**Product**
A battery-powered walking exoskeleton for the legs, worn in gait training. It drives hips, knees and ankles.

**Who needs it and why**
- Rehabilitation clinics whose patients can stand with help but can't repeat a good step.
- One therapist, walking behind, should manage a session.

**Wearer and fit**
- Height 1.50 to 1.95 m, mass 40 to 100 kg, hips 330 to 400 mm wide.
- Own flat shoes, up to 110 mm wide at the ball.
- Refitted between patients without new parts.

**Performance**
- 35 N m continuous at each driven joint, 56 N m for a few seconds, 140 degrees a second.
- Sitting: hips and knees bend at least 90 degrees. Walking: hips 20 degrees back, ankles 20 degrees each way.
- Four hours on a charge at a mean 67 W; 22.4 V nominal, to suit the clinics' chargers.
- The therapist may pull back with 400 N, using both hands.

**Safety**
- One stop control cuts power to every drive.
- Without power, a standing knee must hold 70 N m and not sink.
- IEC 80601-2-78 applies.

**Limits**
- Mass 16 kg with battery.
- At most 750 mm wide at the widest hip setting, legs straight down, to pass clinic doors.
- Dry indoor use, 10 to 30 °C.

**Business**
- 30 a year.
- Build cost up to €25,000 each; at most €20,000 in total for dedicated tooling.

**Maker**
A medical equipment firm with machining, sheet-metal, welding and electronics benches. Its regular suppliers cover castings, forgings, extrusions, mouldings, composites, printed parts, sewing, coatings and catalogue drive components.

## Design

## What the body and the step ask

1. **Lengths.** Thigh and shank are each about 0.245 of body height: 368 to 478 mm. Each link must cover 370 to 480 mm.
2. **Forces.** The wearer's weight goes through their own legs into the footplates; the frame guides and assists. At 56 N m the ball of the foot takes 56/0.13 = 431 N. With 420 mm links the thigh cuff takes 56/0.282 = 199 N and the shank cuff 56/0.262 = 214 N. At 370 mm these rise to 241 and 264 N.
3. **Width.** Hips of 400 mm inside 750 mm leave 175 mm a side for pad, drive and cover.

## Six drives beside the legs

4. **Drives at the joints.** Motors in a backpack with cables would lighten the legs. But a pulley of 45 mm radius needs 56/0.045 = 1,240 N of cable pull, and every cable would have to follow 110 mm of adjustment in each link it passes. Each joint gets its own drive.
5. **A strain wave gear.** At about 18 mm each, three planetary stages take 54 mm of depth; a short size 20 strain wave set takes 14. The extra 40 mm a side would bring the width from 674 to about 754 mm, which is over the 750 allowed, and each stage adds backlash. The 160:1 set asks the motor for 35/(160 × 0.8) = 0.273 N m at 3,730 rpm. A flat 60 mm motor gives 0.27 N m and 100 W. Full torque at full speed is 107 W, so the two may coincide only briefly.
6. **One module for all six joints.** A 60 × 76 × 8 crossed-roller ring carries thrust and tilt in one row. The module is 125 mm deep with its cap, and 180 a year share the same gear, motor and board.
7. **Torque sensing in the housing.** The 7075 housing narrows to a 23.6 × 16 mm neck. At 35 N m its flanks see 35,000/1,485 = 24 MPa, which foil gauges read.
8. **Hard stops.** Hardened 6 mm pins at 40 mm radius meet a solid block. If the gear ratchets at 200 N m, one pin takes 5 kN, or 177 MPa in shear. Pin positions give 105/30 degrees at the hip, 105/5 at the knee and 30/30 at the ankle.

## A knee that must not sink

9. **Spring-applied brakes at the knees.** Shorted windings resist only while they turn, so a standing knee would creep down. A brake on the joint would need 70 N m; on the rotor, 0.5 N m × 160 gives 80. Hips and ankles keep winding damping, which saves four brakes' mass.

## Links, cuffs and feet

10. **Pinned telescopic links.** A clamp pressing with 3 kN holds about 2 × 0.15 × 3 = 0.9 kN on bare metal, and less on the bar's lubricant film, against the 981 N of a 100 kg wearer slumping on one leg. So the lever's dog enters one of twelve holes, 10 mm apart. Bar and guide still overlap by 72 mm at 480 mm.
11. **A titanium bar in a 7075 guide.** With 100 N sideways at the foot the bar reaches an estimated 316 MPa: beyond 6061's 240, within 7075's 503. But its estimated fatigue amplitude of 154 MPa would all but reach the 159 that bare 7075 bears. The bar is Ti-6Al-4V, good for about 500; four add 0.3 kg. A baked dry-film lubricant keeps the sliding part from galling.
12. **Cuffs.** A 4 mm 6061 frame carries the force. A 1.5 mm ABS shell is formed hot to the same curve, and foam peels out for cleaning.
13. **Footplate.** A flat 80 × 5 mm section would see 56,000/333 = 168 MPa, against 193 for 5052. An upturned rail stiffens the outer edge, where the ankle bracket is screwed on. The toe tabs leave 122 mm for the shoe.

## Hips that sway, and a frame behind the back

14. **Passive sideways pivots.** Rigid hips would stop the wearer shifting weight; driven ones add two drives. A pin allows 10 degrees each way, rubber buffers centre it, and set screws shorten the range.
15. **Box-tube pelvic arms.** In a 40 × 15 × 2 mm tube, 56 N m of torsion gives 56,000/(2 × 494 × 2) = 28 MPa. A flat 40 × 5 mm bar would see about 180 MPa. Slots in the rear beam set 318 to 412 mm between the hip pads.
16. **Handlebar.** A 22 × 2 mm tube takes 400 N up to 218 mm above its clamps: 87 N m, shared by two pairs that hold about 50 each. That is too thin for friction alone, so a 6 mm spring pin crosses each pair and the tube. If a pair slips, its pin presses on the tube's walls with 43,500/(20 × 6 × 2) = 181 MPa, against 240 for 6061.
17. **Supply.** With 85% of the charge used, a 12 Ah pack would last 269 × 0.85/67 = 3.4 hours. The pack has 15 Ah, 22.4 × 15 = 336 Wh, and is 85 mm deep. Six drives at 5.5 A make 33 A, under a 35 A fuse. The stop button opens both legs' relays, and the knee brakes close.
18. **Cables.** Each drive has its own power pair. The looms pass round the motor plate's 38 mm waist at hip and knee, and a rolling loop takes up the link's adjustment.

## Making thirty sets a year

- **Nylon covers and carriers, 22 shapes:** even at €5,000 a mould they would cost €110,000, against €20,000 allowed. They are printed from PA12 powder, mostly with 1.5 to 2 mm walls, and threads are metal inserts.
- **Most metal joint and link pieces:** milled or turned 7075 and 6061, the slide bars Ti-6Al-4V. Bearing, gear and motor seats step down in one direction, so one set-up bores all three.
- **Beam, uprights, cuff frames, footplates, trunk bands:** laser-cut, then bent or rolled where needed. Holes near bends are drilled afterwards.
- **Pelvic arms and handlebar:** bent soft, then aged and drilled.
- **Foot straps:** PP, cut flat and formed hot.
- **Pads and harness:** cut foam and sewn webbing.
- **Bought:** motors, gear sets, bearings, brakes, encoders, battery, levers, buckles, grips, switches and fall-arrest harnesses.

## From bench module to fitted wearer

1. Build the output group: flange, bearing and flexspline.
2. Join hub, motor plate and wave generator to the motor.
3. Screw the circular spline into the housing, then add output and motor groups.
4. Add encoder, stops, gauges and arm; then the motor's guard, or at the knees the brake in its carrier; then the boards.
5. Build the pelvis, pin the handlebar in its clamps, hang the hip drives, slide on knee and ankle sections, screw on the feet.
6. Lay the looms and check their slack at both ends of travel.
7. Close the covers; fit cuffs, backpack shell and harness.

In service the battery leaves through a hatch. A footplate comes off with two M6 screws once its sensor is unplugged.

## Check against the brief

- **Height:** the links' 370 to 480 mm cover it to within 3 mm at 1.50 m; the fit of the fixed ankle height, 120 mm above the floor, is to be tested.
- **Wearer mass:** 100 kg to be tested, and so is 40 kg under a frame of 19.3. A 100 kg wearer's limp leg takes the hip's full 35 N m at about 24 degrees with a straight knee.
- **Hips:** met, 318 to 412 mm for 330 to 400. **Shoes:** met, 122 mm for 110.
- **Refitting without new parts:** lengths, hip width and straps adjust; the cuffs' fit on the slimmest limbs is to be tested.
- **35 and 56 N m, 140 degrees a second:** 35 N m missed on paper, the rest to be tested; the motor has no reserve at 35 N m, and short size 20 gear sets are typically rated below that. Size 25 sets and stronger motors must go in, in a heavier module; its hard stops must be recalculated, as a bigger gear ratchets at a higher torque.
- **Joint ranges:** met, as in decision 8: hips and knees bend 105 degrees against 90; hips go 30 back and ankles 30 each way, against 20.
- **Four hours:** not shown. 336 × 0.85/67 = 4.3 hours, but that is only 7% to spare on an assumed 85%, and cells fade. The supplier must confirm 4 × 67/336 = 80% of the new pack's energy to the end of its life, or the pack must grow; a timed run must follow.
- **22.4 V:** met, the pack's nominal voltage.
- **400 N pull:** met by calculation; friction holds 100 N m against 87, and the pins take over if a clamp slips. The pull is to be tested.
- **Stop control:** met; it opens both relays.
- **Unpowered knee:** 80 N m by calculation; to be tested, and a supplier must confirm the brake. With a margin of 1.5 for wear it must give 1.5 × 70/160 = 0.66 N m, and grows.
- **IEC 80601-2-78:** to be tested.
- **Mass:** missed. The estimate is 19.3 kg before wiring, against 16. Question for the buyer: as the bigger drives and brakes add still more, how far may the limit rise?
- **Width:** met, 412 + 2 × (6 + 125) = 674 mm; the bigger drives and brakes may add up to (750 − 674)/2 = 38 mm a side.
- **Dry indoor use:** met, with unsealed covers; temperature to be tested, once the motors' heat under their covers, without a fan, is worked out for 30 °C.
- **One therapist:** not shown; trial sessions, from fitting to an emergency stop, must tell whether one can manage from behind.
- **Thirty a year:** suits these processes.
- **Cost and tooling:** not costed; suppliers' prices and the maker's own work must be added up against €25,000 a set and €20,000 for tooling before release. Printed nylon, the common module and catalogue drive parts serve both.

Weak spots, the first two still to be tested and the last to be mended:
- The slide bar's fatigue amplitude of 154 MPa is only an estimate. One link needs a fatigue test at 480 mm.
- After a stop, hips and ankles are damped, not held; the therapist must steady the wearer. A fall-arrest harness, hung from an overhead rail or rolling frame, must catch a fall. It must come in the box, though it isn't in the model yet, and the instructions must forbid walking without it. Harness and rail or frame must be rated for the wearer and the exoskeleton together: 100 + 19.3 = 119 kg before wiring, and more with the bigger drives and brakes. Its fit under the frame's own straps is to be tested; the clinic must have the rail or frame, and room for it.
- The right thigh loom bends to about 7 mm radius at the hip, where 10 is advised. Its ties or free length there must change until it reaches 10.

The model below doesn't have the bigger drives and knee brakes yet; they, the fall-arrest harness, the loom's bend, the battery's proof, the heat and cost sums, the open tests and the buyer's answer on mass hold up its release.

design.py (build123d, millimetres) builds the pieces and their assembly, and ends with product, the parts list, where each made piece names the folder of its shop programs. Its other words: bodies: what moves as one, the first standing still; joins: how the copies of a body hold; joints: a tree, each at 0 in the pose drawn; stops: copies that meet at the end of a range; couples: gears, screws, belts and cables; order: each copy with the way it comes from, and how far; show: about six seconds of the product at work; yearly: how many are made in a year; spec: the ratings, loads, sizes and flows of such a product; drives: what moves each axis; tools: tool points with their payload; balances: it walks, flies, swims or balances; harnesses: wires and cables with their ends, holds and runs, cut to length; tolerances: datums, sizes and fits that matter, by piece. Part 1 of 5:

FILE: design.py
"""Lower-limb gait trainer: six strain wave drives, two passive hip pivots, four telescopic links."""
import math
from collections import defaultdict, namedtuple
from contextlib import contextmanager
from functools import cache

from build123d import *


LEFT, RIGHT = 1, -1
Strip = namedtuple("Strip", "legs t both plane", defaults=(False, Plane.XY))  # legs: lengths and (inner radius, angle) bends


def circle_of(pcd, count, first=0):
    turns = [math.radians(first + 360 * k / count) for k in range(count)]
    return [(pcd / 2 * math.cos(a), pcd / 2 * math.sin(a)) for a in turns]


def pair_y(*points):
    return [(x, side * y) for x, y in points for side in (1, -1)]


def pair_x(*points):
    return [(side * x, y) for x, y in points for side in (1, -1)]


# ---- Skeleton. A joint's frame: x up the link above, z outward along the axis, z = 0 toward the wearer.
LINK, LINK_MIN, LINK_MAX = 420, 370, 480
HALF_WIDTH, DEPTH, ANKLE_HEIGHT = 200, 125, 120
FLEXION = {"hip": 105, "knee": 105, "ankle": 30}
EXTENSION = {"hip": 30, "knee": 5, "ankle": 30}
SWAY, SWAY_SET = 10, 3  # each way, and where the inward stop is set: the feet then pass 30 apart
POSE = {RIGHT: {"sway": 2, "hip": -11, "knee": 18, "ankle": 18}, LEFT: {"sway": -SWAY_SET, "hip": 16, "knee": 13, "ankle": 2}}
RATIO, RATED_TORQUE, PEAK_TORQUE, JOINT_SPEED = 160, 35, 56, 140  # 0.27 N m (0.44 for seconds) and 3730 rpm at the motor, 80% through the gear

# ---- Drive module
HOUSING_D, HOUSING_Z, HOUSING_TOP, SEAT_WALL, LOBE = 90, 17, 48, 2.5, 8
BEARING_BORE, BEARING_PITCH, BEARING_D, BEARING_Z, BEARING_TOP = 60, 68, 76, 18, 26  # crossed-roller ring 60 x 76 x 8
SEAL_BORE, SEAL_D, SEAL_WIDTH, RETAINER_Z = 65, 72, 4, 12.5
NIP = 0.3  # each retainer stands this far off its face, so that its screws clamp even a ring that is 0.12 under width
SPLINE_D, SPLINE_Z, SPLINE_TOP, FLEX_D = 70, 37, 43, 51  # short strain wave set, size 20
FLEX_Z, FLEX_BOSS_TOP, FLEX_BOSS_D, FLEX_PILOT = 29, 31.5, 32, 16
WEB_Z, HUB_Z, SHAFT_END, HUB_TOP, HUB_D, SET_SCREW_Z = 39, 41.5, 43.5, 58, 20, 53
PLATE_PLAY, HUB_PLAY = 0.02, 0.01  # H7/g6, on the two turned spigots that centre the wave generator
SHAFT_D, SHAFT_FLAT, MOTOR_PILOT, MOTOR_D, MOTOR_Z, MOTOR_TOP = 8, 3.5, 21, 60, 65, 103  # 60 mm flat motor
PLATE_PILOT, PLATE_Z, WAIST_D, WAIST_Z, WAIST_TOP, SPOOL_D = 54, 45, 38, 51, 59, 63
MOTOR_SCREW_Z, GUARD_SCREW_Z, GUARD_SCREW_ANGLES, LEAD_ANGLE = 50, 62, (90, 270), 25
GUARD_BORE = SPOOL_D + 0.5
LOOM_TIE_R, LOOM_TIE_ANGLE, LOOM_Z = 37, 55, (WAIST_Z + WAIST_TOP) / 2
ORING_BORE, ORING_CORD, GROOVE_WIDTH, GROOVE_DEPTH = 68, 2, 2.8, 1.5
ARM_Z, ARM_TOP, ARM_PILOT, DOWEL_D, DOWEL_SLIP, DOWEL_LENGTH = 1, 8, 38, 4, 4.02, 8
RING_D, RING_TOP = 72, 11.5
NECK_HALF, NECK_END, LEAD_HOLE, LEAD_HOLE_D = 21, 54, (50, 0), 6.5
STOP_R, STOP_ANGLE, STOP_END, STOP_Z, HEAD_Z, HEAD_TOP, HEAD_HALF = 40, 28, 57, 8.5, 8.8, 12.2, 6
STOP_PIN_D, STOP_PIN_HOLE, STOP_PIN_GRIP, STOP_PIN_LENGTH, STOP_PIN_Z = 6, 5.98, 5.5, 10, 2  # pressed in, and captive under the bearing retainer
STOP_LEAD = STOP_ANGLE + math.degrees(math.asin(STOP_PIN_D / 2 / STOP_R))
LOBE_SCREWS = circle_of(HOUSING_D - LOBE, 6, 30)
SPLINE_SCREWS, FLEX_SCREWS, INNER_SCREWS = circle_of(62, 12, 15), circle_of(24, 9), circle_of(54, 8)
MOTOR_SCREWS, HUB_SCREWS = circle_of(31, 3), circle_of(14, 3, 60)
ARM_DOWELS, ARM_SCREWS = circle_of(52, 2), circle_of(52, 2, 60) + circle_of(52, 2, 120)
STOP_SCREWS, GAUGE_X, GAUGE_T = pair_y((47.5, 14.5)), 61, 0.6
FLANGE_POCKETS, FLANGE_POCKET_R, FLANGE_POCKET_WIDTH, FLANGE_POCKET_DEPTH = [(a - 6, a + 6) for a in range(30, 360, 60)], 25, 11.5, 6.5
TROUGH_D, TROUGH_Z, PLATE_RECESS_D = 44, 18.5, 49
TROUGH_BAYS, TROUGH_BAY_D = pair_y(*circle_of(TROUGH_D, 2, 22.5)), 11.5  # between the inner retainer's screws, clear of the arm's
SPOOL_POCKETS, SPOOL_POCKET_R, SPOOL_POCKET_WIDTH, SPOOL_POCKET_DEPTH = [(a + 22, a + 158) for a in GUARD_SCREW_ANGLES], 24.5, 11, 4.5
WAIST_POCKETS, WAIST_POCKET_R, WAIST_POCKET_WIDTH, WAIST_POCKET_DEPTH = [(a - 25, a + 25) for a in range(60, 360, 120)], 14.75, 5.5, 14
DISC_HOLE_PCD, DISC_HOLE_D = 56, 12
DISC_HOLES = pair_y(circle_of(DISC_HOLE_PCD, 1, 28)[0])
DISC_POCKET_R, DISC_POCKET_WIDTH, DISC_FLOOR = 37.5, 11, 1.5
ARM_FACE, ARM_HOLES, ARM_WINDOW = 0, circle_of(DISC_HOLE_PCD, 2, 90), (-78, -65)  # the hip's and knee's output arm is thicker than the ankle's bracket
BOARD_T, BOARD_Z, BOARD_REAR, BOARD_FRONT, PEG_BACK, PEG_HALF, CARRIER_T = 1.6, 48, 60, 100, 4.6, 2.35, 2.5
BOARD_OUTLINE = [(BOARD_REAR, 29), (97, 29), (108, 18), (108, 9), (BOARD_FRONT, 9)]
CARRIER_SCREWS, BOARD_SCREWS = pair_y((77, 7)), pair_y((83, 25))
LIGHT_D, LIGHT_Z, NOSE_SCREWS = 32, 113, pair_y((0, 12))
ROTOR_FACE_T, ROTOR_PILOT_Z = 3, MOTOR_TOP - 1.5  # the rotor's face has three M3 round a centring bore

# ---- Knee brake, on the rotor's face
BRAKE_TORQUE, BRAKE_OHMS, BRAKE_AMPS = 0.5, 48, 0.5
BRAKE_D, BRAKE_BORE, BRAKE_Z, BRAKE_TOP, BRAKE_THREAD = 52, 26, MOTOR_TOP + 1, 114, 4.5
BRAKE_DISC_D, BRAKE_DISC_Z, BRAKE_DISC_TOP, BRAKE_GAP = 42, 105.2, 107, 0.1
BRAKE_HEX, BRAKE_HEX_PLAY, BRAKE_HUB_TOP, BRAKE_HUB_LEAD = 20, 0.1, 108, 0.6
BRAKE_SCREWS, BRAKE_LEAD_ANGLE, BRAKE_LEAD_Z = circle_of(45, 3, 60), 40, 111.5
BRAKE_ROOF, KNEE_LIGHT_Z, KNEE_NOSE_TOP = BRAKE_TOP + 2, 118.5, 122.5

# ---- Telescopic link
BAR_HALF, BAR_Z, GUIDE_TOP, SLIDE_PLAY = 12, 17, 33, 0.2
BAR_TOP, FLEXURE_HALF = GUIDE_TOP - SLIDE_PLAY, BAR_HALF - SLIDE_PLAY
BAR_START, BAR_WEB, TENON_END, SLIDE_END = 51, 3, 92, 276
TONGUE_END, TONGUE_ROOT, TONGUE_TIP, TONGUE_TOP = 144, 8.5, 5.5, 27  # the tenon runs on into the hollow of the bar; half widths
GUIDE_START, GUIDE_HALF, GUIDE_WALL, GUIDE_Z, CUFF_BOSS_D, CUFF_SEAT = 65, 18, 3, 14, 20, 0
GUIDE_LUG_Z, GUIDE_LUG_REACH, CUFF_BOSS_WIDTH = 23, 4, 11
ROOT_HALF, ROOT_R, TAIL_HALF, LIP_TOP = 22, 3, 16, 21
TENON_SCREWS, TENON_DOWELS, TENON_SEAT = [(71, 0), (87, 0), (130, 0)], [(79, 0), (138, 0)], 10.5
BAR_SCREWS, BAR_SEAT = [(-58, 0), (-84, 0)], 7.5
CUFF_SCREWS, LID_GUIDE_SCREWS, END_STOP, END_STOP_NOSE = [(113, 0), (186, 0)], [(214, 0)], 266, 11
STOP_POCKET_BELLY, STOP_POCKET_WIDTH, STOP_POCKET_BLEND = 175, 17, 200
LEVER_X, LOCK_SCREW_X, LOCK_WIDTH, LOCK_TOP, LOCK_SEAT = 232, 247, 16, 69, 63.5
INDEX_D, INDEX_DEPTH, INDEX_HOLES = 6, 5, [(LEVER_X - length, 0) for length in range(LINK_MIN, LINK_MAX + 1, 10)]
DETENT_AT, DIMPLE_D, DETENT_BALL = (270, 6.5), 3, 3.5
DIMPLES = [(x - LEVER_X + DETENT_AT[0], DETENT_AT[1]) for x, _ in INDEX_HOLES]
BRIDGE_START, BRIDGE_T, BRIDGE_SCREWS = 216, 8, pair_y((222, 15), (270, 15))
POST_SCREW, POST_X, POST_TOP = BAR_SCREWS[1], -76, 52
SLOT_COVER_SCREWS = pair_y((-69, 7))
SKIRT_SCREW, SKIRT_SEAT = (-63, 13), 26
BRACKET_HALF, BRACKET_END, BRACKET_SCREWS = 20, 98, pair_y((-72, 10))
LEAD_GROOVE, LEAD_GROOVE_START, BRACKET_TIE, LID_TIE = 4, -25, (-41, 0), (51, -16)  # the foot lead's way, behind the footplate's rail
FOOT_DOWELS, FOOT_DOWEL_DEPTH, FOOT_DOWEL_SLIP = pair_y((-88, 14)), 4.3, 4.03  # they carry the ankle's torque into the footplate

# ---- Covers
WALL, COVER_WALL, RIM_Z, BARREL_Z, LID_T = 2, 1.5, 5, 9, 2.5
BARREL = [(49, -20), (49, 20), (48.8, 48), (47, 70), (44, 90), (40.5, 104), (36.5, 114), (31, 121), (24, DEPTH)]  # radius, z
BARREL_R, BLEND_R, COVER_END = BARREL[0][0], 40, 253
COVER_ROWS = [(0, 43, 70, 22), (80, 38.5, 69, 17), (160, 33, 68.5, 12), (COVER_END, 26, 68, 8.5)]  # x, half width, top, corner
LID_START, FOOT_LEAD_HOLE, LID_SCREWS = 38, (66, -22), pair_y((58, 35.5), (160, 28.5))
SHIELD_R, SHIELD_END, SHIELD_Z, SHIELD_SEAT = 41, 76, -5, -3  # the ankle shield
CAP_D, CAP_Z, CAP_CROWN = 36, 117, 1.5
FINGER_WIDTH, FINGER_T, CAP_BEAD, LEDGE_Z, LEDGE_PLAY = 6, 1, 1.4, CAP_Z + 1.8, 0.3  # the cap's four snap fingers
SLOT_HALF, SLOT_TOP, SLOT_END, FLARE_X, HORN_R, HEEL_R = 22, 64, -235, -100, 115, 280
WINDOW_X, WINDOW_WIDTH = -114, 17
PAD_D, FOAM_T = 70, 6
LOOM_SLOT, COVER_RIBS, COVER_SCREW_ANGLES, COVER_SCREW_Z, COVER_SEAT, COVER_THREAD = 7.4, (60, 130, 230, 290), (150, 210), 36.5, 48.8, 6
NOTCH_X, NOTCH_HALF, NECK_PLAY = 7, 21, 1.5  # the hip box's notch, and the hip barrel's neck in it

# ---- Cuffs. Their frame: x along the shell, y toward the limb, z along it.
Cuff = namedtuple("Cuff", "radius height middle strap_z rivets notch slit")  # radius: over the shell; slit: half the gap between the fingers of its pads
CUFFS = {"Thigh": Cuff(80, 150, 138, 47, (26, 43), 56, 22), "Shank": Cuff(59, 140, 158, 50, (35, 58), 53, 3)}
CUFF_T, CUFF_FLAT, CUFF_WRAP, NOTCH_R = 1.5, 12, 100, 22
FRAME_T, HOOP_WIDTH, HOOP_TIP, STRAP_NIP, UNDERLAY_T, SHIM_T, SHIM_WIDTH = 4, 26, 9, 0.2, 5, 10, 36
STRAP_EXIT, JOGGLE_R, CUFF_WASHER_T = 14, 2, 0.8  # a strap comes out through a slot, so far from its finger's tip
WEB_T, LEG_WEB, BUCKLE_ANGLE, BUCKLE_GAP, STRAP_TAIL = 1, 25, 128, 16, 25
FOLD_R, SEWN_FOLD = 1.5, 22  # webbing doubles back round a buckle's bar
FOLD = 2 * FOLD_R + WEB_T
FRAME_DEPTH = CUFF_T + WEB_T - STRAP_NIP
WASHER_D, WASHER_T, RIVET_HOLE = 14, 2, 4.2

# ---- Feet. Their frame: x forward, z up from the floor, under the ankle.
FOOT_HALF, TOE_HALF, FOOT_BEND, TREAD_T, SOLE_TOP, FOOT_T, FILM_T, INSOLE_T = 58, 66, 6, 2, 10, 5, 0.4, 5
HEEL_X, FLOOR_HALF, ARCH_HALF, BALL_X, TOE_X, RAIL_TOP = -34, 46, 40, 135, 215, 29
FOOT_TOP = SOLE_TOP + FOOT_T
FILM_SOCKET_X, FILM_SOCKET_TOP, RAIL_LEAD_HOLE, RAIL_LEAD_D = 24, 3.4, (0, 19.3), 8  # the socket lies under the shoe's arch
BINDING_Z, BINDING_T, BINDING_WIDTH, BINDING_R, BINDING_FLAT, TAB_HALF = 33, 2, 20, 30, 7, 12
Binding = namedtuple("Binding", "x half lean height")  # x: of its screws; half: over its tabs
BINDINGS = {"Instep": Binding(46, FOOT_HALF, 30, 100), "Toe": Binding(BALL_X - TAB_HALF, TOE_HALF, 18, 72)}
LADDER_T, LADDER_R, LADDER_PITCH, RATCHET_AT, RATCHET_BASE = 3, 15, 4, 16, 4
HEEL_SCREWS = pair_y((HEEL_X - 26, 25))

# ---- Pelvis. Its frame: x forward, y left, z up from the hip axis.
PIVOT_X, PIVOT_Z, PIVOT_D, BUSH_D, BUSH_LENGTH = 90, 25, 8, 10, 9.5
LUG_END, LUG_TOP = PIVOT_X + 30, 27
FORK_REACH, FORK_Z, FORK_RIDGE, FORK_SHOULDER, FORK_TOP, FORK_GAP, FORK_HALF, EAR_HALF = 28, 3, 16, 19, 34, 22.1, 31, 10
BUFFER_START, BUFFER_END, BUFFER_HALF, BUFFER_T, BUFFER_Z = 2, 16, 16, 10, 7.5
SWAY_SCREW_AT, SWAY_SCREW_D, SWAY_SCREW_LENGTH = 22, 6, 10
SWAY_SCREWS = [(PIVOT_X + end * SWAY_SCREW_AT, 0) for end in (-1, 1)]
FORK_SCREWS, TUBE_SCREWS = ([(PIVOT_X + x, y) for x, y in pair_x(at)] for at in ((7, 26.5), (11, -44)))
BOX_OUTLINE = [(41, -78), (125, -78), (125, 12), (100, 38), (58, 38), (41, 21)]  # up, forward
BOX_TOP, BOX_SCREWS, PILLAR, BUTTON_AT, BUTTON_HOLE = 68, [(116, -46), (57, -42)], 60, (84, 6), 16
ARM_Y, BACK_X, BEAM_T, WAIST_R = HALF_WIDTH + FORK_Z, -175, 8, 72
TUBE_HEIGHT, TUBE_DEPTH, TUBE_WALL, TUBE_R, TUBE_FRONT, TUBE_END, PLUG_END, PLUG_PLAY = 40, 15, 2, 44, -35, 37, -70, 0.1
BEND_X, BEND_Y = BACK_X - BEAM_T + TUBE_R, ARM_Y - TUBE_R
PLUG_HALF, PLUG_Z, PLUG_TOP = TUBE_HEIGHT / 2 - TUBE_WALL - PLUG_PLAY, FORK_Z + TUBE_WALL, FORK_Z + TUBE_DEPTH - TUBE_WALL - 2 * PLUG_PLAY
WIDTH_SCREWS, WIDTH_IN, WIDTH_OUT, NUT_T, CROSSBAR_HALF = (45, 99), 35, 12, 10, 122  # 318 to 412 between the hip pads
SLEEVE_Z, SLEEVE_HEIGHT, SLEEVE_DEPTH, SLEEVE_WALL, SLEEVE_SCREWS = 79, 70, 50, 1.2, [(-85, 0), (-125, 0)]
SLEEVE_RIB, SLEEVE_RIB_WIDTH, SLEEVE_RIB_PITCH, SLEEVE_CORNER = 0.8, 5, 12, 10
UPRIGHT_T, KNOB_AT = 5, (224, -9)
UPRIGHT_OUTLINE = [(125, -20), (238, -20), (238, 2), (186, 2), (186, 15), (122, 15)]
BAND_T, BAND_HEIGHT, BAND_PITCH, BAND_LINKS, BAND_FLARE, BAND_PIN, BAND_PIN_D, BAND_EAR, BAND_SEAM = 1, 54, 22, 9, 25, 5.5, 2, 6.4, 0.8
BELLY_X, BELT_R, BELT_Z, BELT_WEB, SIDE_STRAP_Z, BELT_SCREWS = 120, 90, PIVOT_X, 50, 158, pair_y((-61, 11))
SHOULDER_WEB, SHOULDER_LEAN, CROSS_Z, SHOULDER_RISE, CHEST_BUCKLE_Z = 38, 17, 350, 210, -120
BELT_BAR, CHEST_BAR = 32, 20  # from a buckle's middle to the bars that the webbing goes round
CROSS_SCREWS, SIDE_RIVETS, SIDE_LAP = pair_x((9, 0)), pair_y((72, 14)), 180
SPACERS, SPACER_T, SPACER_LOW, SPACER_HIGH, SPACER_RIB, SPACER_SCREW_Z = 4, 10, 60, 130, 1, 121
PAD_T, PAD_LOW, PAD_HIGH, WING_LOW, WING_HIGH = 10, -55, 405, 25, 265

# ---- Backpack. Its frame: x across, y up from the hip axis, z rearward from the back plate.
PACK_HALF, PACK_CORNER, BACK_T = 125, 8, 1
PACK_SIDE = [(38, 0), (38, 112), (125, 143), (391, 76), (417, 46), (417, 0)]  # y, z
PACK_PANEL = [(143, 42), (143, 100), (353, 52), (353, 26), (262, 26), (180, 42)]
PACK_RING, PACK_RIB = (120, 98), [(141, 55), (141, 90), (205, 67), (275, 67), (275, 34), (205, 55)]
HATCH_HALF, HATCH_LOW, HATCH_HIGH, OPENING_HALF, CATCH_AT, CATCH_DEPTH = 100, 60, 295, 96, 150, 16
STOP_BUTTON_AT, SWITCH_AT, INLET_AT = (0, 205), (-65, 205), (65, 205)
BRACE_AT, BRACE_T, BRACE_DEPTH, BRACE_HALF, BRACE_END = 20, 1.5, 20, 35, 10  # ribs round the stop button: deep over the middle, shallow at their ends
INLET_D, INLET_FLANGE, INLET_DEPTH, INLET_SCREWS = 24, 2, 22, [(-9.5, 12), (9.5, -12)]  # XLR socket, D-size flange
HORN_X, HORN_HALF = 99, 17
BEAM_SCREWS, BAND_SCREWS = pair_x((HORN_X, 76), (HORN_X, 195)), (-14, 14)
SHELL_SCREWS, TRAY_SCREWS = pair_x((110, 43.5), (119, 280), (119, 397)), pair_x((58, 120), (58, 194))
BATTERY_HALF, BATTERY_LOW, BATTERY_HIGH, BATTERY_Z, BATTERY_TOP = 75, 68, 203, 35, 120
BATTERY_SOCKET, BATTERY_TIE_Z = (48, BATTERY_HIGH, 85), 55
TRAY_HALF, TRAY_Z, LATCH_REACH, BATTERY_MIDDLE = BATTERY_HALF + 0.5, BATTERY_Z - 2, 1.5, (BATTERY_LOW + BATTERY_HIGH) / 2
CUSHIONS, CUSHION_D, CUSHION_T, CUSHION_Z = [(x, BATTERY_MIDDLE + y) for x, y in pair_x(*pair_y((62, 44)))], 12, 5, BATTERY_Z - 3.7
POWER_SIZE, POWER_Y, MAIN_SIZE, MAIN_Y, STANDOFF = (156, 92), 254, (90, 56), 356, 14
HANDLE_D, HANDLE_WALL, HANDLE_BEND, HANDLE_Z = 22, 2, 55, 158
CLAMP_WIDTH, CLAMP_HALF, CLAMP_GAP, CLAMP_TOP, CLAMP_SCREW, CLAMP_PIN_D = 26, 21.5, 1, 14, 15.5, 6
HANDLE_X = BACK_X - BEAM_T - CLAMP_TOP
HANDLE_PATH = [(HANDLE_X, 155, HANDLE_Z), (-264, 200, 226), (-284, 200, 376)]
GRIP_D, GRIP_LENGTH = 33, 130

# ---- Sockets on the boards, and their nets pin by pin
BUS_VOLTS, DRIVE_AMPS, DRIVE_FUSE, CHARGE_AMPS = 22.4, 5.5, 6, 12
SOCKET_Y = {"motor": 15.8, "encoder": -8.5, "gauge": 24, "light": -12, "foot": -23}
POWER_SOCKETS = {"battery": (0, -38), "charge": (62, 30), "left": (-46, -33), "right": (46, -33), "switch": (-62, 4), "stop": (-52, 17), "link": (-30, 38)}
MAIN_SOCKETS, GAUGE_SOCKETS, MAIN_FUSE = {"link": (-24, -16), "step": (36, -12)}, {-1: "J5", 1: "J8"}, (6, -18)
BUS_IN_PINS, BUS_OUT_PINS = "VM NEXT LAST CANH GND GND GND CANL", "CANH LAST NEXT CANL GND GND"  # a drive board takes VM, and hands on the feeds of the drives below
MOTOR_PINS, BRAKE_PINS = "HALL1 HALL2 HALL3 +12V U V W GND", "GND MAGNET"
ENCODER_PINS, GAUGE_PINS, LIGHT_PINS, FOOT_PINS = "+3V3 GND CLOCK DATA", {1: "+3V3 GAUGE_P GND", -1: "+3V3 GAUGE_N GND"}, "+12V LAMP", "+3V3 HEEL TOE"
BATTERY_PINS, CHARGE_PINS, SWITCH_PINS, STOP_PINS, STEP_PINS = "GND BAT", "INLET GND INHIBIT", "CONTROL ON", "ON COIL", "STEP GND"
LINK_PINS = "+3V3 GND CANH_LEFT CANL_LEFT CANH_RIGHT CANL_RIGHT ENABLE AMPS VOLTS RUN PRECHARGE BUS"


def leg_pins(leg):
    return "GND GND GND CANL_{0} HIP_{0} KNEE_{0} ANKLE_{0} CANH_{0}".format(leg.upper())


# ---- Screws. Those in metal go in with medium threadlocker; levers, knobs and hip-width screws are run dry.
PITCH = {3: 0.5, 4: 0.7, 5: 0.8, 6: 1, 8: 1.25}
CLEARANCE = {3: 3.4, 4: 4.5, 5: 5.5, 6: 6.6}
THREAD_DEPTH = {3: 7, 4: 9, 5: 11}
LEAD_IN, MILL_R, TIE_HOLE_D = 0.4, 3.5, 3.8


# ======== Features, added to the part that is being built ========
CUT = Mode.SUBTRACT


def both_sides(half):
    """An outline that is symmetric about x, from its +y half."""
    return [*half, *[(x, -y) for x, y in reversed(half) if y]]


def outline(corners, radius=0):
    with BuildSketch(mode=Mode.PRIVATE) as sketch:
        Polygon(*corners, align=None)
        if radius:
            fillet(sketch.vertices(), radius)
    return sketch.sketch


def corners_of(sketch):
    """The vertices at which a sketch's edges meet at an angle."""
    def sharp(vertex):
        ways = [edge % end for edge in sketch.edges() for end in (0, 1) if (edge @ end - Vector(vertex)).length < 0.001]
        return ways[0].cross(ways[-1]).length > 0.05

    return sketch.vertices().filter_by(sharp)


def slab(sketch, z0, z1, mode=Mode.ADD, plane=Plane.XY):
    extrude(plane.offset(z0) * sketch, z1 - z0, dir=plane.z_dir, mode=mode)


def block(x0, x1, y0, y1, z0, z1, mode=Mode.ADD, radius=0, plane=Plane.XY):
    slab(outline([(x0, y0), (x1, y0), (x1, y1), (x0, y1)], radius), z0, z1, mode, plane)


def slot(a, b, width, z0, z1, mode=CUT, plane=Plane.XY):
    with BuildSketch(mode=Mode.PRIVATE) as sketch:
        SlotCenterPoint((Vector(a) + Vector(b)) / 2, b, width)
    slab(sketch.sketch, z0, z1, mode, plane)


def arc_pockets(arcs, r, width, z0, z1):
    """Round-ended pockets about z, each from one angle to another."""
    with BuildSketch(mode=Mode.PRIVATE) as sketch:
        for a0, a1 in arcs:
            with BuildLine(mode=Mode.PRIVATE):
                middle = CenterArc((0, 0), r, a0, a1 - a0)
            SlotArc(middle, width)
    slab(sketch.sketch, z0, z1, CUT)


def rounds(points, d, z0, z1, mode=Mode.ADD, plane=Plane.XY):
    with Locations(*[plane.location * Pos(x, y, (z0 + z1) / 2) for x, y in points]):
        Cylinder(d / 2, abs(z1 - z0), mode=mode)


def holes(points, d, z0, z1, plane=Plane.XY):
    rounds(points, d, z0, z1, CUT, plane)


def disc(d, z0, z1, mode=Mode.ADD):
    rounds([(0, 0)], d, z0, z1, mode)


def sinks(points, d, z, way, plane=Plane.XY):
    """90 degree countersinks, d across at z, going in along way (+1 or -1)."""
    with Locations(*[plane.location * Pos(x, y, z) * Rot(90 - 90 * way, 0, 0) for x, y in points]):
        Cone(d / 2, 0, d / 2, align=(Align.CENTER, Align.CENTER, Align.MIN), mode=CUT)


def countersunk(points, size, z0, z1, plane=Plane.XY):
    """Holes for ISO 10642 screws whose heads lie at z0."""
    holes(points, CLEARANCE[size], z0, z1, plane)
    sinks(points, 2.24 * size, z0, 1 if z1 > z0 else -1, plane)


def tapped(points, size, z, way, depth=None, plane=Plane.XY):
    """Blind threads, with the tapping drill two pitches deeper."""
    depth = depth or THREAD_DEPTH[size]
    holes(points, size, z, z + way * depth, plane)
    holes(points, size - PITCH[size], z, z + way * (depth + 2 * PITCH[size]), plane)


def dowel_holes(points, z):
    """Blind reamed seats that go up from z, with the drill a little deeper."""
    holes(points, DOWEL_D, z, z + DOWEL_LENGTH / 2 + 0.5)
    holes(points, DOWEL_D - 0.2, z, z + DOWEL_LENGTH / 2 + 1.7)


def insert_holes(points, z, way, plane=Plane.XY):
    holes(points, 4, z, z + way * 6.5, plane)


def tie_holes(at):
    """For a cable tie round a lead that runs along x."""
    return [(at[0], at[1] + side * 5) for side in (1, -1)]


def turned(profile, mode=Mode.ADD):
    """A body of revolution about z from (diameter, z) corners."""
    revolve(Plane.XZ * outline([(d / 2, z) for d, z in profile]), Axis.Z, mode=mode)


def sector(r0, r1, z0, z1, a0, a1, mode=Mode.ADD, at=Location()):
    section = at * Rot(0, 0, a0) * (Plane.XZ * outline([(r0, z0), (r1, z0), (r1, z1), (r0, z1)]))
    revolve(section, Axis.Z.located(at), a1 - a0, mode=mode)


def stations(strip):
    """Where each leg of a strip starts, and where the last one ends. The strip runs along x and lies on the +y side."""
    places = [Location()]
    for leg in strip.legs:
        if isinstance(leg, tuple):
            centre = leg[0] + strip.t if leg[1] > 0 else -leg[0]
            places.append(places[-1] * Pos(0, centre) * Rot(0, 0, leg[1]) * Pos(0, -centre))
        else:
            places.append(places[-1] * Pos(leg, 0))
    return places


def along(strip, distance):
    """A plane on a strip's outer face, so far from its start, if all its bends turn toward +y; z points into the strip."""
    for leg, place in zip(strip.legs, stations(strip)):
        length = math.radians(leg[1]) * (leg[0] + strip.t) if isinstance(leg, tuple) else leg
        if distance <= length:
            rest = (leg[0], leg[1] * distance / length) if isinstance(leg, tuple) else distance
            return Plane(strip.plane.location * place * stations(Strip([rest], strip.t))[-1] * Rot(-90, 0, 0))
        distance -= length


def bent(strip, z0, z1):
    """Sheet bent about lines along z."""
    places = stations(strip)
    with BuildSketch(mode=Mode.PRIVATE) as sketch:
        with BuildLine():
            for y in (0, strip.t):
                for leg, a, b in zip(strip.legs, places, places[1:]):
                    ends = (a * Pos(0, y)).position, (b * Pos(0, y)).position
                    if isinstance(leg, tuple):
                        TangentArc(*ends, tangent=Plane(a).x_dir)
                    else:
                        Line(*ends)
            for end in (places[0], places[-1]):
                Line(end.position, (end * Pos(0, strip.t)).position)
        make_face()
    slab(sketch.sketch, z0, z1, plane=strip.plane)
    if strip.both:
        slab(sketch.sketch.mirror(Plane.YZ), z0, z1, plane=strip.plane)


def other_hand(piece):
    with BuildPart() as part:
        add(piece)
        mirror(about=Plane.XZ, mode=Mode.REPLACE)
    return part.part


# ======== Drive module ========
def lobed(seat, tail=()):
    """A wall round a seat, with a lobe at each screw; its tail is given as the +y half of an outline."""
    with BuildSketch(mode=Mode.PRIVATE) as plan:
        Circle(seat / 2 + SEAT_WALL)
        with Locations(*[Pos(x, y) * Rot(0, 0, math.degrees(math.atan2(-y, -x))) for x, y in LOBE_SCREWS]):
            Circle(LOBE / 2)
        if tail:
            Polygon(*both_sides(tail)[::-1], align=None)
        fillet(corners_of(plan), MILL_R)
    return plan.sketch


def housing(tail):
    """The gear case, with its neck, its flexure and a tail."""
    with BuildPart() as part:
        slab(lobed(BEARING_D, [(0, NECK_HALF), (NECK_END, NECK_HALF), (NECK_END, FLEXURE_HALF), *tail]), HOUSING_Z, GUIDE_TOP)
        slab(lobed(SPLINE_D + 1), GUIDE_TOP, HOUSING_TOP)
        for d, z0, z1 in HOUSING_BORES:
            disc(d, z0, z1, CUT)
            turned([(0, z0), (d + 2 * LEAD_IN, z0), (d, z0 + LEAD_IN), (0, z0 + LEAD_IN)], CUT)
        groove = (ORING_BORE + ORING_CORD) / 2
        sector(groove - GROOVE_WIDTH / 2, groove + GROOVE_WIDTH / 2, HOUSING_TOP - GROOVE_DEPTH, HOUSING_TOP, 0, 360, CUT)
        holes(SPLINE_SCREWS, 3, SPLINE_TOP, HOUSING_TOP)
        holes([LEAD_HOLE], LEAD_HOLE_D, HOUSING_Z, GUIDE_TOP)
        tapped(LOBE_SCREWS, 3, HOUSING_Z, 1)
        tapped(STOP_SCREWS, 5, HOUSING_Z, 1)
        tapped(LOBE_SCREWS, 3, HOUSING_TOP, -1)
        tapped(CARRIER_SCREWS, 3, GUIDE_TOP, -1)
    return part.part


HOUSING_BORES = [(BEARING_D, HOUSING_Z, BEARING_TOP), (SPLINE_D, BEARING_TOP, SPLINE_TOP), (PLATE_PILOT, SPLINE_TOP, HOUSING_TOP)]  # H7


def make_housing():
    """The root of the tenon is the torque sensor's flexure: 24 MPa on its flanks at the rated torque.
    Three screws over 59 mm hold 70 N m by friction, against 46 at the peak; two dowels back them, and the guide's walls stand clear."""
    with BuildPart() as part:
        add(housing([(TENON_END - 8, FLEXURE_HALF), (TENON_END, TONGUE_ROOT), (TONGUE_END, TONGUE_TIP)]))
        block(TENON_END, TONGUE_END, -BAR_HALF, BAR_HALF, TONGUE_TOP, GUIDE_TOP, CUT)
        holes(TENON_SCREWS, 5, HOUSING_Z, GUIDE_TOP)
        dowel_holes(TENON_DOWELS, HOUSING_Z)
    return part.part


def make_hip_housing():
    with BuildPart() as part:
        add(housing([(GUIDE_START + 1, FLEXURE_HALF), (PIVOT_X - 15, NECK_HALF), (PIVOT_X + 15, NECK_HALF), (LUG_END, 10)]))
        block(PIVOT_X + 12, LUG_END, -NECK_HALF, NECK_HALF, LUG_TOP, GUIDE_TOP, CUT)
        holes([(PIVOT_X, PIVOT_Z)], BUSH_D, -NECK_HALF, NECK_HALF, Plane.XZ)
        for way in (1, -1):
            sinks([(PIVOT_X, PIVOT_Z)], BUSH_D + 2 * LEAD_IN, -way * NECK_HALF, way, Plane.XZ)
        for angle in COVER_SCREW_ANGLES:
            tapped([(0, COVER_SCREW_Z)], 3, HOUSING_D / 2, -1, COVER_THREAD, radial(angle))
    return part.part


def stepped(steps):
    """(diameter, from, to) steps as corners along one side of a turned piece."""
    return [(d, z) for d, z0, z1 in steps for z in (z0, z1)]


def chamfered(outside, inside):
    """The closed profile of a turned piece from its outer and inner steps, with a lead-in on each outer corner."""
    corners = [Vector(d / 2, z) for d, z in stepped(outside) + stepped(inside)[::-1]]
    profile = []
    for before, corner, after in zip(corners[-1:] + corners, corners, corners[1:] + corners):
        come, go = (corner - before).normalized(), (after - corner).normalized()
        profile += [corner - come * LEAD_IN, corner + go * LEAD_IN] if come.cross(go).Z > 0 and corner.X else [corner]
    return [(2 * p.X, p.Y) for p in profile]


FLANGE_PROFILE = chamfered(
    [(ARM_PILOT - 0.03, ARM_TOP - 3, ARM_TOP), (SEAL_BORE, ARM_TOP, BEARING_Z), (BEARING_BORE, BEARING_Z, BEARING_TOP - NIP),
     (FLEX_BOSS_D, BEARING_TOP - NIP, FLEX_Z), (FLEX_PILOT - 0.03, FLEX_Z, FLEX_Z + 2)],
    [(ARM_PILOT - 4, ARM_TOP - 3, BEARING_Z - 2), (16, BEARING_Z - 2, BEARING_TOP), (0, BEARING_TOP, FLEX_Z + 2)])
RETAINER_PROFILE = chamfered(
    [(HOUSING_D, RETAINER_Z, HOUSING_Z - NIP), (BEARING_D - 0.05, HOUSING_Z - NIP, BEARING_Z)],
    [(SEAL_D, RETAINER_Z, RETAINER_Z + SEAL_WIDTH), (SEAL_D - 2, RETAINER_Z + SEAL_WIDTH, BEARING_Z)])
PLATE_PROFILE = chamfered(
    [(PLATE_PILOT - PLATE_PLAY, PLATE_Z, HOUSING_TOP), (HOUSING_D, HOUSING_TOP, WAIST_Z), (SPOOL_D, WAIST_Z, MOTOR_Z)],
    [(PLATE_RECESS_D, PLATE_Z, HOUSING_TOP), (MOTOR_PILOT, HOUSING_TOP, MOTOR_Z)])
HUB_PROFILE = chamfered([(HUB_D - HUB_PLAY, HUB_Z, HUB_TOP)], [(0, HUB_Z, SHAFT_END), (SHAFT_D, SHAFT_END, HUB_TOP)])
HUB_THREAD, INNER_THREAD = 8.5, 8


def radial(angle):
    """A plane through the joint's axis whose z points outward at that angle, and whose y is the axis."""
    way = Vector(1, 0).rotate(Axis.Z, angle)
    return Plane((0, 0, 0), x_dir=way.rotate(Axis.Z, 90), z_dir=way)


def make_output_flange():
    with BuildPart() as part:
        turned(FLANGE_PROFILE)
        tapped(ARM_SCREWS, 5, ARM_TOP, 1)
        dowel_holes(ARM_DOWELS, ARM_TOP)
        sector(FLEX_BOSS_D / 2, TROUGH_D / 2, TROUGH_Z, BEARING_TOP, 0, 360, CUT)
        holes(TROUGH_BAYS, TROUGH_BAY_D, TROUGH_Z, BEARING_TOP)
        tapped(FLEX_SCREWS, 4, FLEX_Z, -1)
        tapped(INNER_SCREWS, 3, BEARING_TOP, -1, INNER_THREAD)
        arc_pockets(FLANGE_POCKETS, FLANGE_POCKET_R, FLANGE_POCKET_WIDTH, ARM_TOP, ARM_TOP + FLANGE_POCKET_DEPTH)
    return part.part


def make_bearing_retainer():
    with BuildPart() as part:
        turned(RETAINER_PROFILE)
        countersunk(LOBE_SCREWS, 3, RETAINER_Z, HOUSING_Z)
    return part.part


def make_inner_retainer():
    with BuildPart() as part:
        disc(SEAL_BORE, BEARING_TOP, FLEX_Z)
        disc(FLEX_BOSS_D + 0.4, BEARING_TOP, FLEX_Z, CUT)
        for angle in (0, 120, 240):  # leaves three fingers on the boss
            sector(FLEX_BOSS_D / 2, TROUGH_D / 2 - 0.5, BEARING_TOP, FLEX_Z, angle + 10, angle + 110, CUT)
        countersunk(INNER_SCREWS, 3, FLEX_Z, BEARING_TOP)
    return part.part


def make_motor_plate():
    """A spool: the leg's loom crosses the joint round its waist."""
    with BuildPart() as part:
        turned(PLATE_PROFILE)
        sector(WAIST_D / 2, HOUSING_D / 2, WAIST_Z, WAIST_TOP, 0, 360, CUT)
        disc(HOUSING_D + 2, HOUSING_TOP, WAIST_Z, CUT)
        slab(lobed(SPLINE_D + 1), HOUSING_TOP, WAIST_Z)
        disc(MOTOR_PILOT, HOUSING_TOP, WAIST_Z, CUT)
        arc_pockets(SPOOL_POCKETS, SPOOL_POCKET_R, SPOOL_POCKET_WIDTH, MOTOR_Z - SPOOL_POCKET_DEPTH, MOTOR_Z)
        arc_pockets(WAIST_POCKETS, WAIST_POCKET_R, WAIST_POCKET_WIDTH, MOTOR_Z - WAIST_POCKET_DEPTH, MOTOR_Z)
        countersunk(LOBE_SCREWS, 3, WAIST_Z, HOUSING_TOP)
        holes(MOTOR_SCREWS, CLEARANCE[4], PLATE_Z, MOTOR_Z)
        holes(MOTOR_SCREWS, 7.5, PLATE_Z, MOTOR_SCREW_Z)
        for angle in GUARD_SCREW_ANGLES:
            tapped([(0, GUARD_SCREW_Z)], 3, SPOOL_D / 2, -1, plane=radial(angle))
    return part.part


def make_shaft_hub():
    """A screw in the shaft's end draws the bore's floor onto it; the set screw on the flat carries the torque."""
    with BuildPart() as part:
        turned(HUB_PROFILE)
        disc(CLEARANCE[3], HUB_Z, SHAFT_END, CUT)
        tapped(HUB_SCREWS, 3, HUB_Z, 1, HUB_THREAD)
        holes([(0, SET_SCREW_Z)], 4, 0, HUB_D, radial(0))
    return part.part


def make_stop_block():
    """The output's stop pins meet its two radial faces, which bear the gear's ratcheting torque of 200 N m; the encoder head lies sunk between them."""
    corner = NECK_HALF / math.tan(math.radians(STOP_ANGLE))
    with BuildPart() as part:
        slab(outline(both_sides([(STOP_END, NECK_HALF), (corner, NECK_HALF), (0, 0)])), STOP_Z, HOUSING_Z)
        disc(RING_D + 1.2, STOP_Z, HOUSING_Z, CUT)
        disc(HOUSING_D + 0.6, HEAD_TOP, HOUSING_Z, CUT)
        block(0, STOP_END, -HEAD_HALF - 0.1, HEAD_HALF + 0.1, STOP_Z, HEAD_TOP, CUT)
        holes([LEAD_HOLE], LEAD_HOLE_D, STOP_Z, HOUSING_Z)
        countersunk(STOP_SCREWS, 5, STOP_Z, HOUSING_Z)
    return part.part


def guard(crown):
    """A sleeve round the motor, screwed to the spool; its crown is given as corners from outside to inside. The loom is tied to one of its two bridges."""
    bore = GUARD_BORE
    with BuildPart() as part:
        turned([(bore, WAIST_TOP), (bore + 4, WAIST_TOP), (bore + 4, MOTOR_Z + 1), (bore + 2.4, MOTOR_Z + 4), (bore + 2.4, MOTOR_TOP + 1), *crown])
        for angle in (LEAD_ANGLE, -LEAD_ANGLE):  # for the leads of the motor and of its thermistor
            block(-8, 8, WAIST_TOP, MOTOR_Z + 8, 20, 40, CUT, plane=radial(angle))
        for angle in (LOOM_TIE_ANGLE, -LOOM_TIE_ANGLE):
            block(-6, 6, WAIST_TOP, WAIST_TOP + 3, bore / 2 + 0.3, LOOM_TIE_R + 1.5, plane=radial(angle))
            block(-2, 2, WAIST_TOP, WAIST_TOP + 3, bore / 2 + WALL + 0.1, LOOM_TIE_R - 1.5, CUT, plane=radial(angle))
        for angle in GUARD_SCREW_ANGLES:
            holes([(0, GUARD_SCREW_Z)], CLEARANCE[3], 20, 40, radial(angle))
    return part.part


def make_rotor_guard():
    """Keeps wires off the rotor, and carries the light board and the barrel's nose."""
    bore, top = GUARD_BORE, MOTOR_TOP + 3
    with BuildPart() as part:
        add(guard([(bore - 1, top), (0, top), (0, top - 1.5), (bore - 2, top - 1.5), (bore, top - 2.5)]))
        rounds(NOSE_SCREWS, 8, top, LIGHT_Z)
        insert_holes(NOSE_SCREWS, LIGHT_Z, -1)
        holes(circle_of(46, 6, 30), 9, MOTOR_TOP, top)
    return part.part

def make_brake_carrier():
    """The knee's guard. A ledge seats it squarely on the spool; the brake hangs in a pilot under its roof, and the light board stands above."""
    seat, ledge, neck = BRAKE_D + 0.4, MOTOR_D + 1, BRAKE_TOP - 5
    with BuildPart() as part:
        add(guard([(seat + 3, neck + 1), (seat + 3, BRAKE_ROOF - 1), (seat + 1, BRAKE_ROOF), (14, BRAKE_ROOF), (14, BRAKE_TOP), (seat, BRAKE_TOP), (seat, neck),
                   (GUARD_BORE, MOTOR_TOP + 0.5), (GUARD_BORE, MOTOR_Z + 2.5), (ledge, MOTOR_Z + 1.2), (ledge, MOTOR_Z), (GUARD_BORE, MOTOR_Z)]))
        rounds(NOSE_SCREWS, 8, BRAKE_ROOF, KNEE_LIGHT_Z)
        insert_holes(NOSE_SCREWS, KNEE_LIGHT_Z, -1)
        holes(BRAKE_SCREWS, CLEARANCE[3], BRAKE_TOP, BRAKE_ROOF)
        block(0, seat, -4, 4, BRAKE_TOP, BRAKE_ROOF, CUT)  # for the light board's socket and lead
        block(-3, 3, neck - 1, BRAKE_TOP, BRAKE_D / 2 - 1, 40, CUT, plane=radial(BRAKE_LEAD_ANGLE))  # for the brake's lead and its plug
        for angle in range(90, 271, 45):
            holes([(0, MOTOR_TOP - 6)], 9, 20, 40, radial(angle))
    return part.part


def make_brake_hub():
    """Centred in the rotor's face; the brake's disc floats on its hexagon."""
    with BuildPart() as part:
        with BuildSketch(Plane.XY.offset(MOTOR_TOP)) as plan:
            RegularPolygon((BRAKE_HEX - BRAKE_HEX_PLAY) / 2, 6, major_radius=False)
            fillet(plan.vertices(), 1.5)
        extrude(amount=BRAKE_HUB_TOP - MOTOR_TOP)
        chamfer(part.edges().group_by(Axis.Z)[-1], BRAKE_HUB_LEAD)
        disc(SHAFT_D - 0.03, ROTOR_PILOT_Z, MOTOR_TOP)
        chamfer(part.edges().group_by(Axis.Z)[0], LEAD_IN)
        holes(HUB_SCREWS, CLEARANCE[3], MOTOR_TOP, BRAKE_HUB_TOP)
    return part.part


def make_board_carrier():
    edge, floor = BOARD_OUTLINE[0][1], GUIDE_TOP + CARRIER_T
    half = [(19, GUIDE_TOP), (19, floor), (edge + 1, 43), (edge + 1, BOARD_Z), (edge - 1, BOARD_Z), (edge - 1, 44), (16, floor)]
    with BuildPart() as part:
        slab(outline([*half, *[(-y, z) for y, z in reversed(half)]]), 69, 98, plane=Plane.YZ)
        rounds(BOARD_SCREWS, 7.5, 39.5, BOARD_Z)
        insert_holes(BOARD_SCREWS, BOARD_Z, -1)
        holes(CARRIER_SCREWS, CLEARANCE[3], GUIDE_TOP, floor)
    return part.part


def make_drive_board():
    with BuildPart() as part:
        slab(outline(both_sides(BOARD_OUTLINE), 1), 0, BOARD_T)
        holes(BOARD_SCREWS, 3.2, 0, BOARD_T)
        holes(pair_y((BOARD_FRONT - 3.2, 3.75), (BOARD_REAR + 3.2, 2.5)), 1.7, 0, BOARD_T)  # Nano-Fit headers
        holes([(BOARD_REAR + PEG_BACK, SOCKET_Y["motor"] + y) for y in (-PEG_HALF, PEG_HALF)], 3, 0, BOARD_T)  # Micro-Fit 3.0 header
    return part.part


def make_light_board():
    with BuildPart() as part:
        disc(LIGHT_D, 0, BOARD_T)
        holes(NOSE_SCREWS, 3.2, 0, BOARD_T)
    return part.part


# ======== Links ========
def stop_pins(joint, hand):
    """The two stop pins of an output that flexes toward +y (hand 1) or -y."""
    return [circle_of(2 * STOP_R, 1, angle)[0] for angle in (hand * (FLEXION[joint] + STOP_LEAD), -hand * (EXTENSION[joint] + STOP_LEAD))]


ARM_STOPS = sorted({pin for joint in ("hip", "knee") for hand in (1, -1) for pin in stop_pins(joint, hand)})
BRACKET_STOPS = stop_pins("ankle", 1)


def output_plate(face, tail, stops, pockets):
    """A disc on the output flange, with its tail given as the +y half of an outline; each pocket runs along the rim from one angle to another."""
    with BuildPart() as part:
        with BuildSketch(Plane.XY.offset(face)) as plan:
            Circle(HOUSING_D / 2)
            Polygon(*both_sides([(0, tail[0][1]), *tail]), align=None)
            fillet(plan.vertices().filter_by(lambda v: tail[-1][0] + 1 < v.X < 0), 6)
            fillet(plan.vertices().group_by(Axis.X)[0], 2)
        extrude(amount=ARM_TOP - face)
        disc(ARM_PILOT, face, ARM_TOP, CUT)
        sinks([(0, 0)], ARM_PILOT + 2 * LEAD_IN, ARM_TOP, -1)
        countersunk(ARM_SCREWS, 5, face, ARM_TOP)
        holes(ARM_DOWELS, DOWEL_SLIP, face, ARM_TOP)
        holes(DISC_HOLES, DISC_HOLE_D, face, ARM_TOP)
        with BuildSketch(Plane.XY.offset(face + DISC_FLOOR)):
            for a0, a1 in pockets:
                with BuildLine(mode=Mode.PRIVATE):
                    middle = CenterArc((0, 0), DISC_POCKET_R, a0, a1 - a0)
                SlotArc(middle, DISC_POCKET_WIDTH)
        extrude(amount=ARM_TOP, dir=(0, 0, 1), mode=CUT)
        for d, z in ((CLEARANCE[3], face), (STOP_PIN_D - 0.2, STOP_PIN_Z), (STOP_PIN_HOLE, ARM_TOP - STOP_PIN_GRIP)):
            holes(stops, d, z, ARM_TOP)
    return part.part


def make_output_arm():
    """Its lips key the slide bar; the holes chosen for the stop pins make it a hip's or a knee's, left or right."""
    with BuildPart() as part:
        add(output_plate(ARM_FACE, [(-BAR_START - 3, ROOT_HALF), (-72, TAIL_HALF), (-TENON_END, TAIL_HALF)], ARM_STOPS, [(-19, 19), (87, 112), (-112, -87)]))
        block(-TENON_END, ROOT_R - BAR_START + 5, -TAIL_HALF, TAIL_HALF, ARM_TOP, LIP_TOP, radius=2)
        block(-BAR_START, 0, ARM_TOP, GUIDE_TOP, -ROOT_HALF, ROOT_HALF, CUT, ROOT_R, Plane.XZ)
        key = BAR_HALF - SLIDE_PLAY / 2 + 0.03
        block(-TENON_END, -BAR_START, -key, key, BAR_Z, LIP_TOP, CUT)
        holes(BAR_SCREWS, CLEARANCE[5], ARM_FACE, BAR_Z)
        holes(BAR_SCREWS, 9.5, ARM_FACE, BAR_SEAT)
        block(*ARM_WINDOW, 0.5 - key, key - 0.5, ARM_FACE, BAR_Z, CUT, 5.5)  # the way to the slotted cover's screws
        holes(ARM_HOLES, DISC_HOLE_D, ARM_FACE, ARM_TOP)
        for way in (1, -1):
            tapped([SKIRT_SCREW], 3, way * TAIL_HALF, -way, plane=Plane.XZ)
    return part.part


def make_ankle_bracket():
    with BuildPart() as part:
        add(output_plate(ARM_Z, [(-BRACKET_END, BRACKET_HALF)], BRACKET_STOPS, [(-44, 44), (88, 125), (-125, -88)]))
        slot((LEAD_GROOVE_START, 0), (-BRACKET_END, 0), LEAD_GROOVE, ARM_Z, ARM_Z + LEAD_GROOVE)
        holes(tie_holes(BRACKET_TIE), TIE_HOLE_D, ARM_Z, ARM_TOP)
        holes(BRACKET_SCREWS, 6, ARM_Z, ARM_TOP)
        holes(FOOT_DOWELS, DOWEL_D, ARM_Z, ARM_Z + FOOT_DOWEL_DEPTH)
        holes(FOOT_DOWELS, DOWEL_D - 0.2, ARM_Z, ARM_TOP)
    return part.part


def make_slide_bar():
    """The detent's ball clicks into a dimple wherever the dog stands over a hole; the dimples that show count the length in tens.
    The end stop's pocket narrows toward both ends, where its walls bear the drive's torque, the cuff's twist and the leg's side bending."""
    half, nose, rib = BAR_HALF - SLIDE_PLAY / 2, END_STOP_NOSE / 2, END_STOP - LINK_MAX - 2.5
    with BuildPart() as part:
        block(-SLIDE_END, -BAR_START, -half, half, BAR_Z, BAR_TOP, radius=2)
        with BuildSketch(Plane.XY.offset(BAR_Z)) as pocket:  # for the end stop
            Polygon(*both_sides([(END_STOP - LINK_MIN + 2.5, nose), (-STOP_POCKET_BELLY, STOP_POCKET_WIDTH / 2), (rib, nose)]), align=None)
            fillet(pocket.vertices().filter_by(lambda v: abs(v.Y) > nose + 1), STOP_POCKET_BLEND)
            fillet(corners_of(pocket), nose)
        extrude(amount=BAR_TOP - BAR_WEB - BAR_Z, mode=CUT)
        block(-SLIDE_END - 10, rib - 6.5, 3 - half, half - 3, BAR_Z, BAR_TOP - BAR_WEB, CUT, 5.5)  # for the housing's tongue
        holes(INDEX_HOLES, INDEX_D, BAR_TOP - INDEX_DEPTH, BAR_TOP)
        sinks(DIMPLES, DIMPLE_D, BAR_TOP, -1)
        holes(BAR_SCREWS, 5, BAR_Z, BAR_TOP)
        holes(SLOT_COVER_SCREWS, CLEARANCE[3], BAR_Z, BAR_TOP)
    return part.part


def make_link_guide():
    """Its walls thicken into a lug under each screw of the bridge."""
    slim, near, far = BAR_HALF + GUIDE_WALL, BRIDGE_SCREWS[0][0] + GUIDE_LUG_REACH, BRIDGE_SCREWS[-1][0] - GUIDE_LUG_REACH
    lugs = [(SLIDE_END, GUIDE_HALF), (far, GUIDE_HALF), (far - 6, slim), (near + 6, slim), (near, GUIDE_HALF), (BRIDGE_START, GUIDE_HALF), (BRIDGE_START - 12, slim), (GUIDE_START, slim)]
    with BuildSketch(mode=Mode.PRIVATE) as bosses:
        with Locations(*CUFF_SCREWS):
            SlotOverall(CUFF_BOSS_D, CUFF_BOSS_WIDTH, rotation=90)
    with BuildPart() as part:
        with BuildSketch(Plane.XY.offset(GUIDE_LUG_Z)) as plan:
            Polygon(*both_sides(lugs), align=None)
            fillet(plan.vertices().filter_by(lambda v: GUIDE_START + 1 < v.X < SLIDE_END - 1), 8)
        extrude(amount=GUIDE_TOP - GUIDE_LUG_Z)
        block(GUIDE_START, SLIDE_END, -slim, slim, GUIDE_Z, GUIDE_LUG_Z)
        with BuildSketch(Plane.XY.offset(TENON_SEAT)) as pad:
            SlotCenterPoint((Vector(TENON_SCREWS[0]) + Vector(TENON_DOWELS[1])) / 2, TENON_DOWELS[1], 11)
            add(bosses.faces().sort_by(Axis.X)[0])
            fillet(corners_of(pad), 5.5)
        extrude(amount=GUIDE_Z - TENON_SEAT)
        slab(bosses.sketch, CUFF_SEAT, GUIDE_Z)
        rounds(LID_GUIDE_SCREWS, 8, RIM_Z, GUIDE_Z)
        rounds([(END_STOP, 0)], 13, RIM_Z, GUIDE_Z)
        for x0, x1 in ((TONGUE_END + 4, CUFF_SCREWS[1][0] - 13), (LID_GUIDE_SCREWS[0][0] + 7, END_STOP - 9)):
            block(x0, x1, -8, 8, GUIDE_Z, BAR_Z, CUT, 6)
        block(GUIDE_START, SLIDE_END, -BAR_HALF, BAR_HALF, BAR_Z, GUIDE_TOP, CUT)
        chamfer(part.edges().filter_by(Axis.Z).filter_by(lambda e: abs(abs(e.center().Y) - BAR_HALF) < 0.01 and e.center().Z > BAR_Z), 0.8)
        holes(TENON_SCREWS, CLEARANCE[5], TENON_SEAT, BAR_Z)
        holes(TENON_DOWELS, DOWEL_SLIP, TENON_SEAT, BAR_Z)
        holes([*CUFF_SCREWS, (END_STOP, 0)], 5, CUFF_SEAT, BAR_Z)
        sinks([(END_STOP, 0)], 2.24 * 5, RIM_Z, 1)
        tapped(LID_GUIDE_SCREWS, 3, RIM_Z, 1)
        tapped(BRIDGE_SCREWS, 3, GUIDE_TOP, -1)
    return part.part


def make_guide_bridge():
    top = GUIDE_TOP + BRIDGE_T
    with BuildPart() as part:
        block(BRIDGE_START, SLIDE_END, -GUIDE_HALF - 1, GUIDE_HALF + 1, GUIDE_TOP, top, radius=3)
        for side in (1, -1):
            block(BRIDGE_START + 12, SLIDE_END - 12, side * 9, side * 30, GUIDE_TOP, top, CUT, 6)
        countersunk(BRIDGE_SCREWS, 3, top, GUIDE_TOP)
        holes([(LEVER_X, 0)], 8, GUIDE_TOP, top)
        holes([(LOCK_SCREW_X, 0)], 5, GUIDE_TOP, top)
        holes([DETENT_AT], 6, GUIDE_TOP, top)
    return part.part


WING_Z = (46, 54)


def make_lock_block():
    """Guides the lever's screw through both covers; the loom's rolling loop is tied to a wing."""
    foot = GUIDE_TOP + BRIDGE_T
    with BuildPart() as part:
        slot((LEVER_X, 0), (LOCK_SCREW_X, 0), LOCK_WIDTH, foot, LOCK_TOP, Mode.ADD)
        block(LEVER_X - 4, LEVER_X + 4, -16, 16, *WING_Z, radius=1)
        for side in (1, -1):
            block(LEVER_X - 2, LEVER_X + 2, side * LOCK_WIDTH / 2, side * 10.5, *WING_Z, CUT)
        holes([(LEVER_X, 0)], 8.6, foot, LOCK_TOP)
        holes([(LOCK_SCREW_X, 0)], CLEARANCE[5], foot, LOCK_TOP)
        holes([(LOCK_SCREW_X, 0)], 9.5, LOCK_SEAT, LOCK_TOP)
    return part.part


def make_cable_post():
    """Straddles the bar; the loom is tied to its cross rail."""
    half = BAR_HALF + 2.5
    with BuildPart() as part:
        block(1 - TENON_END, POST_X + 2.8, -half, half, BAR_TOP - 4, BAR_TOP + WALL)
        block(POST_X - 2.8, POST_X + 2.8, -half, half, BAR_TOP, POST_TOP)
        for y0, y1 in ((-10, -8), (-4, 4), (8, 10)):
            block(POST_X - 1.5, POST_X + 1.5, y0, y1, POST_TOP - 3, POST_TOP, CUT)
        block(-TENON_END, 0, -BAR_HALF - 0.2, BAR_HALF + 0.2, BAR_Z, BAR_TOP, CUT)
        block(-TENON_END, 0, -BAR_HALF, BAR_HALF, BAR_TOP + WALL, POST_TOP - 3, CUT)
        holes([POST_SCREW], CLEARANCE[5], BAR_TOP, POST_TOP)
    return part.part


# ======== Covers ========
@cache
def barrel(wall):
    """The barrel's skin, or the room that lies a wall inside it."""
    skin = Edge.make_spline([Vector(p) for p in BARREL])
    points = [skin @ (k / 14) + (skin % (k / 14)).rotate(Axis.Z, 90) * wall for k in range(15)]
    with BuildPart() as part:
        with BuildSketch(Plane.XZ.rotated((0, 0, 180))):
            with BuildLine():
                Spline(*points)
                Polyline(points[-1], (0, points[-1].Y), (0, points[0].Y), points[0])
            make_face()
        revolve(axis=Axis.Z)
    return part.part


def link_skin(wall):
    """The barrel blended into the tapered link."""
    with BuildPart() as part:
        for x, half, top, corner in COVER_ROWS:
            with BuildSketch(Plane.YZ.offset(x + (wall if x == COVER_END else 0))) as row:
                Polygon((wall - half, -10), (half - wall, -10), (half - wall, top - wall), (wall - half, top - wall), align=None)
                fillet(row.vertices().group_by(Axis.Y)[-1], corner - wall)
        loft()
        add(barrel(wall))
        seam = part.edges().filter_by(lambda e: e.center().X > 10 and 0 < e.center().Z < 80 and math.hypot(e.center().X, e.center().Y) < BARREL_R + 1)
        fillet(seam, BLEND_R + wall)
    return part.part
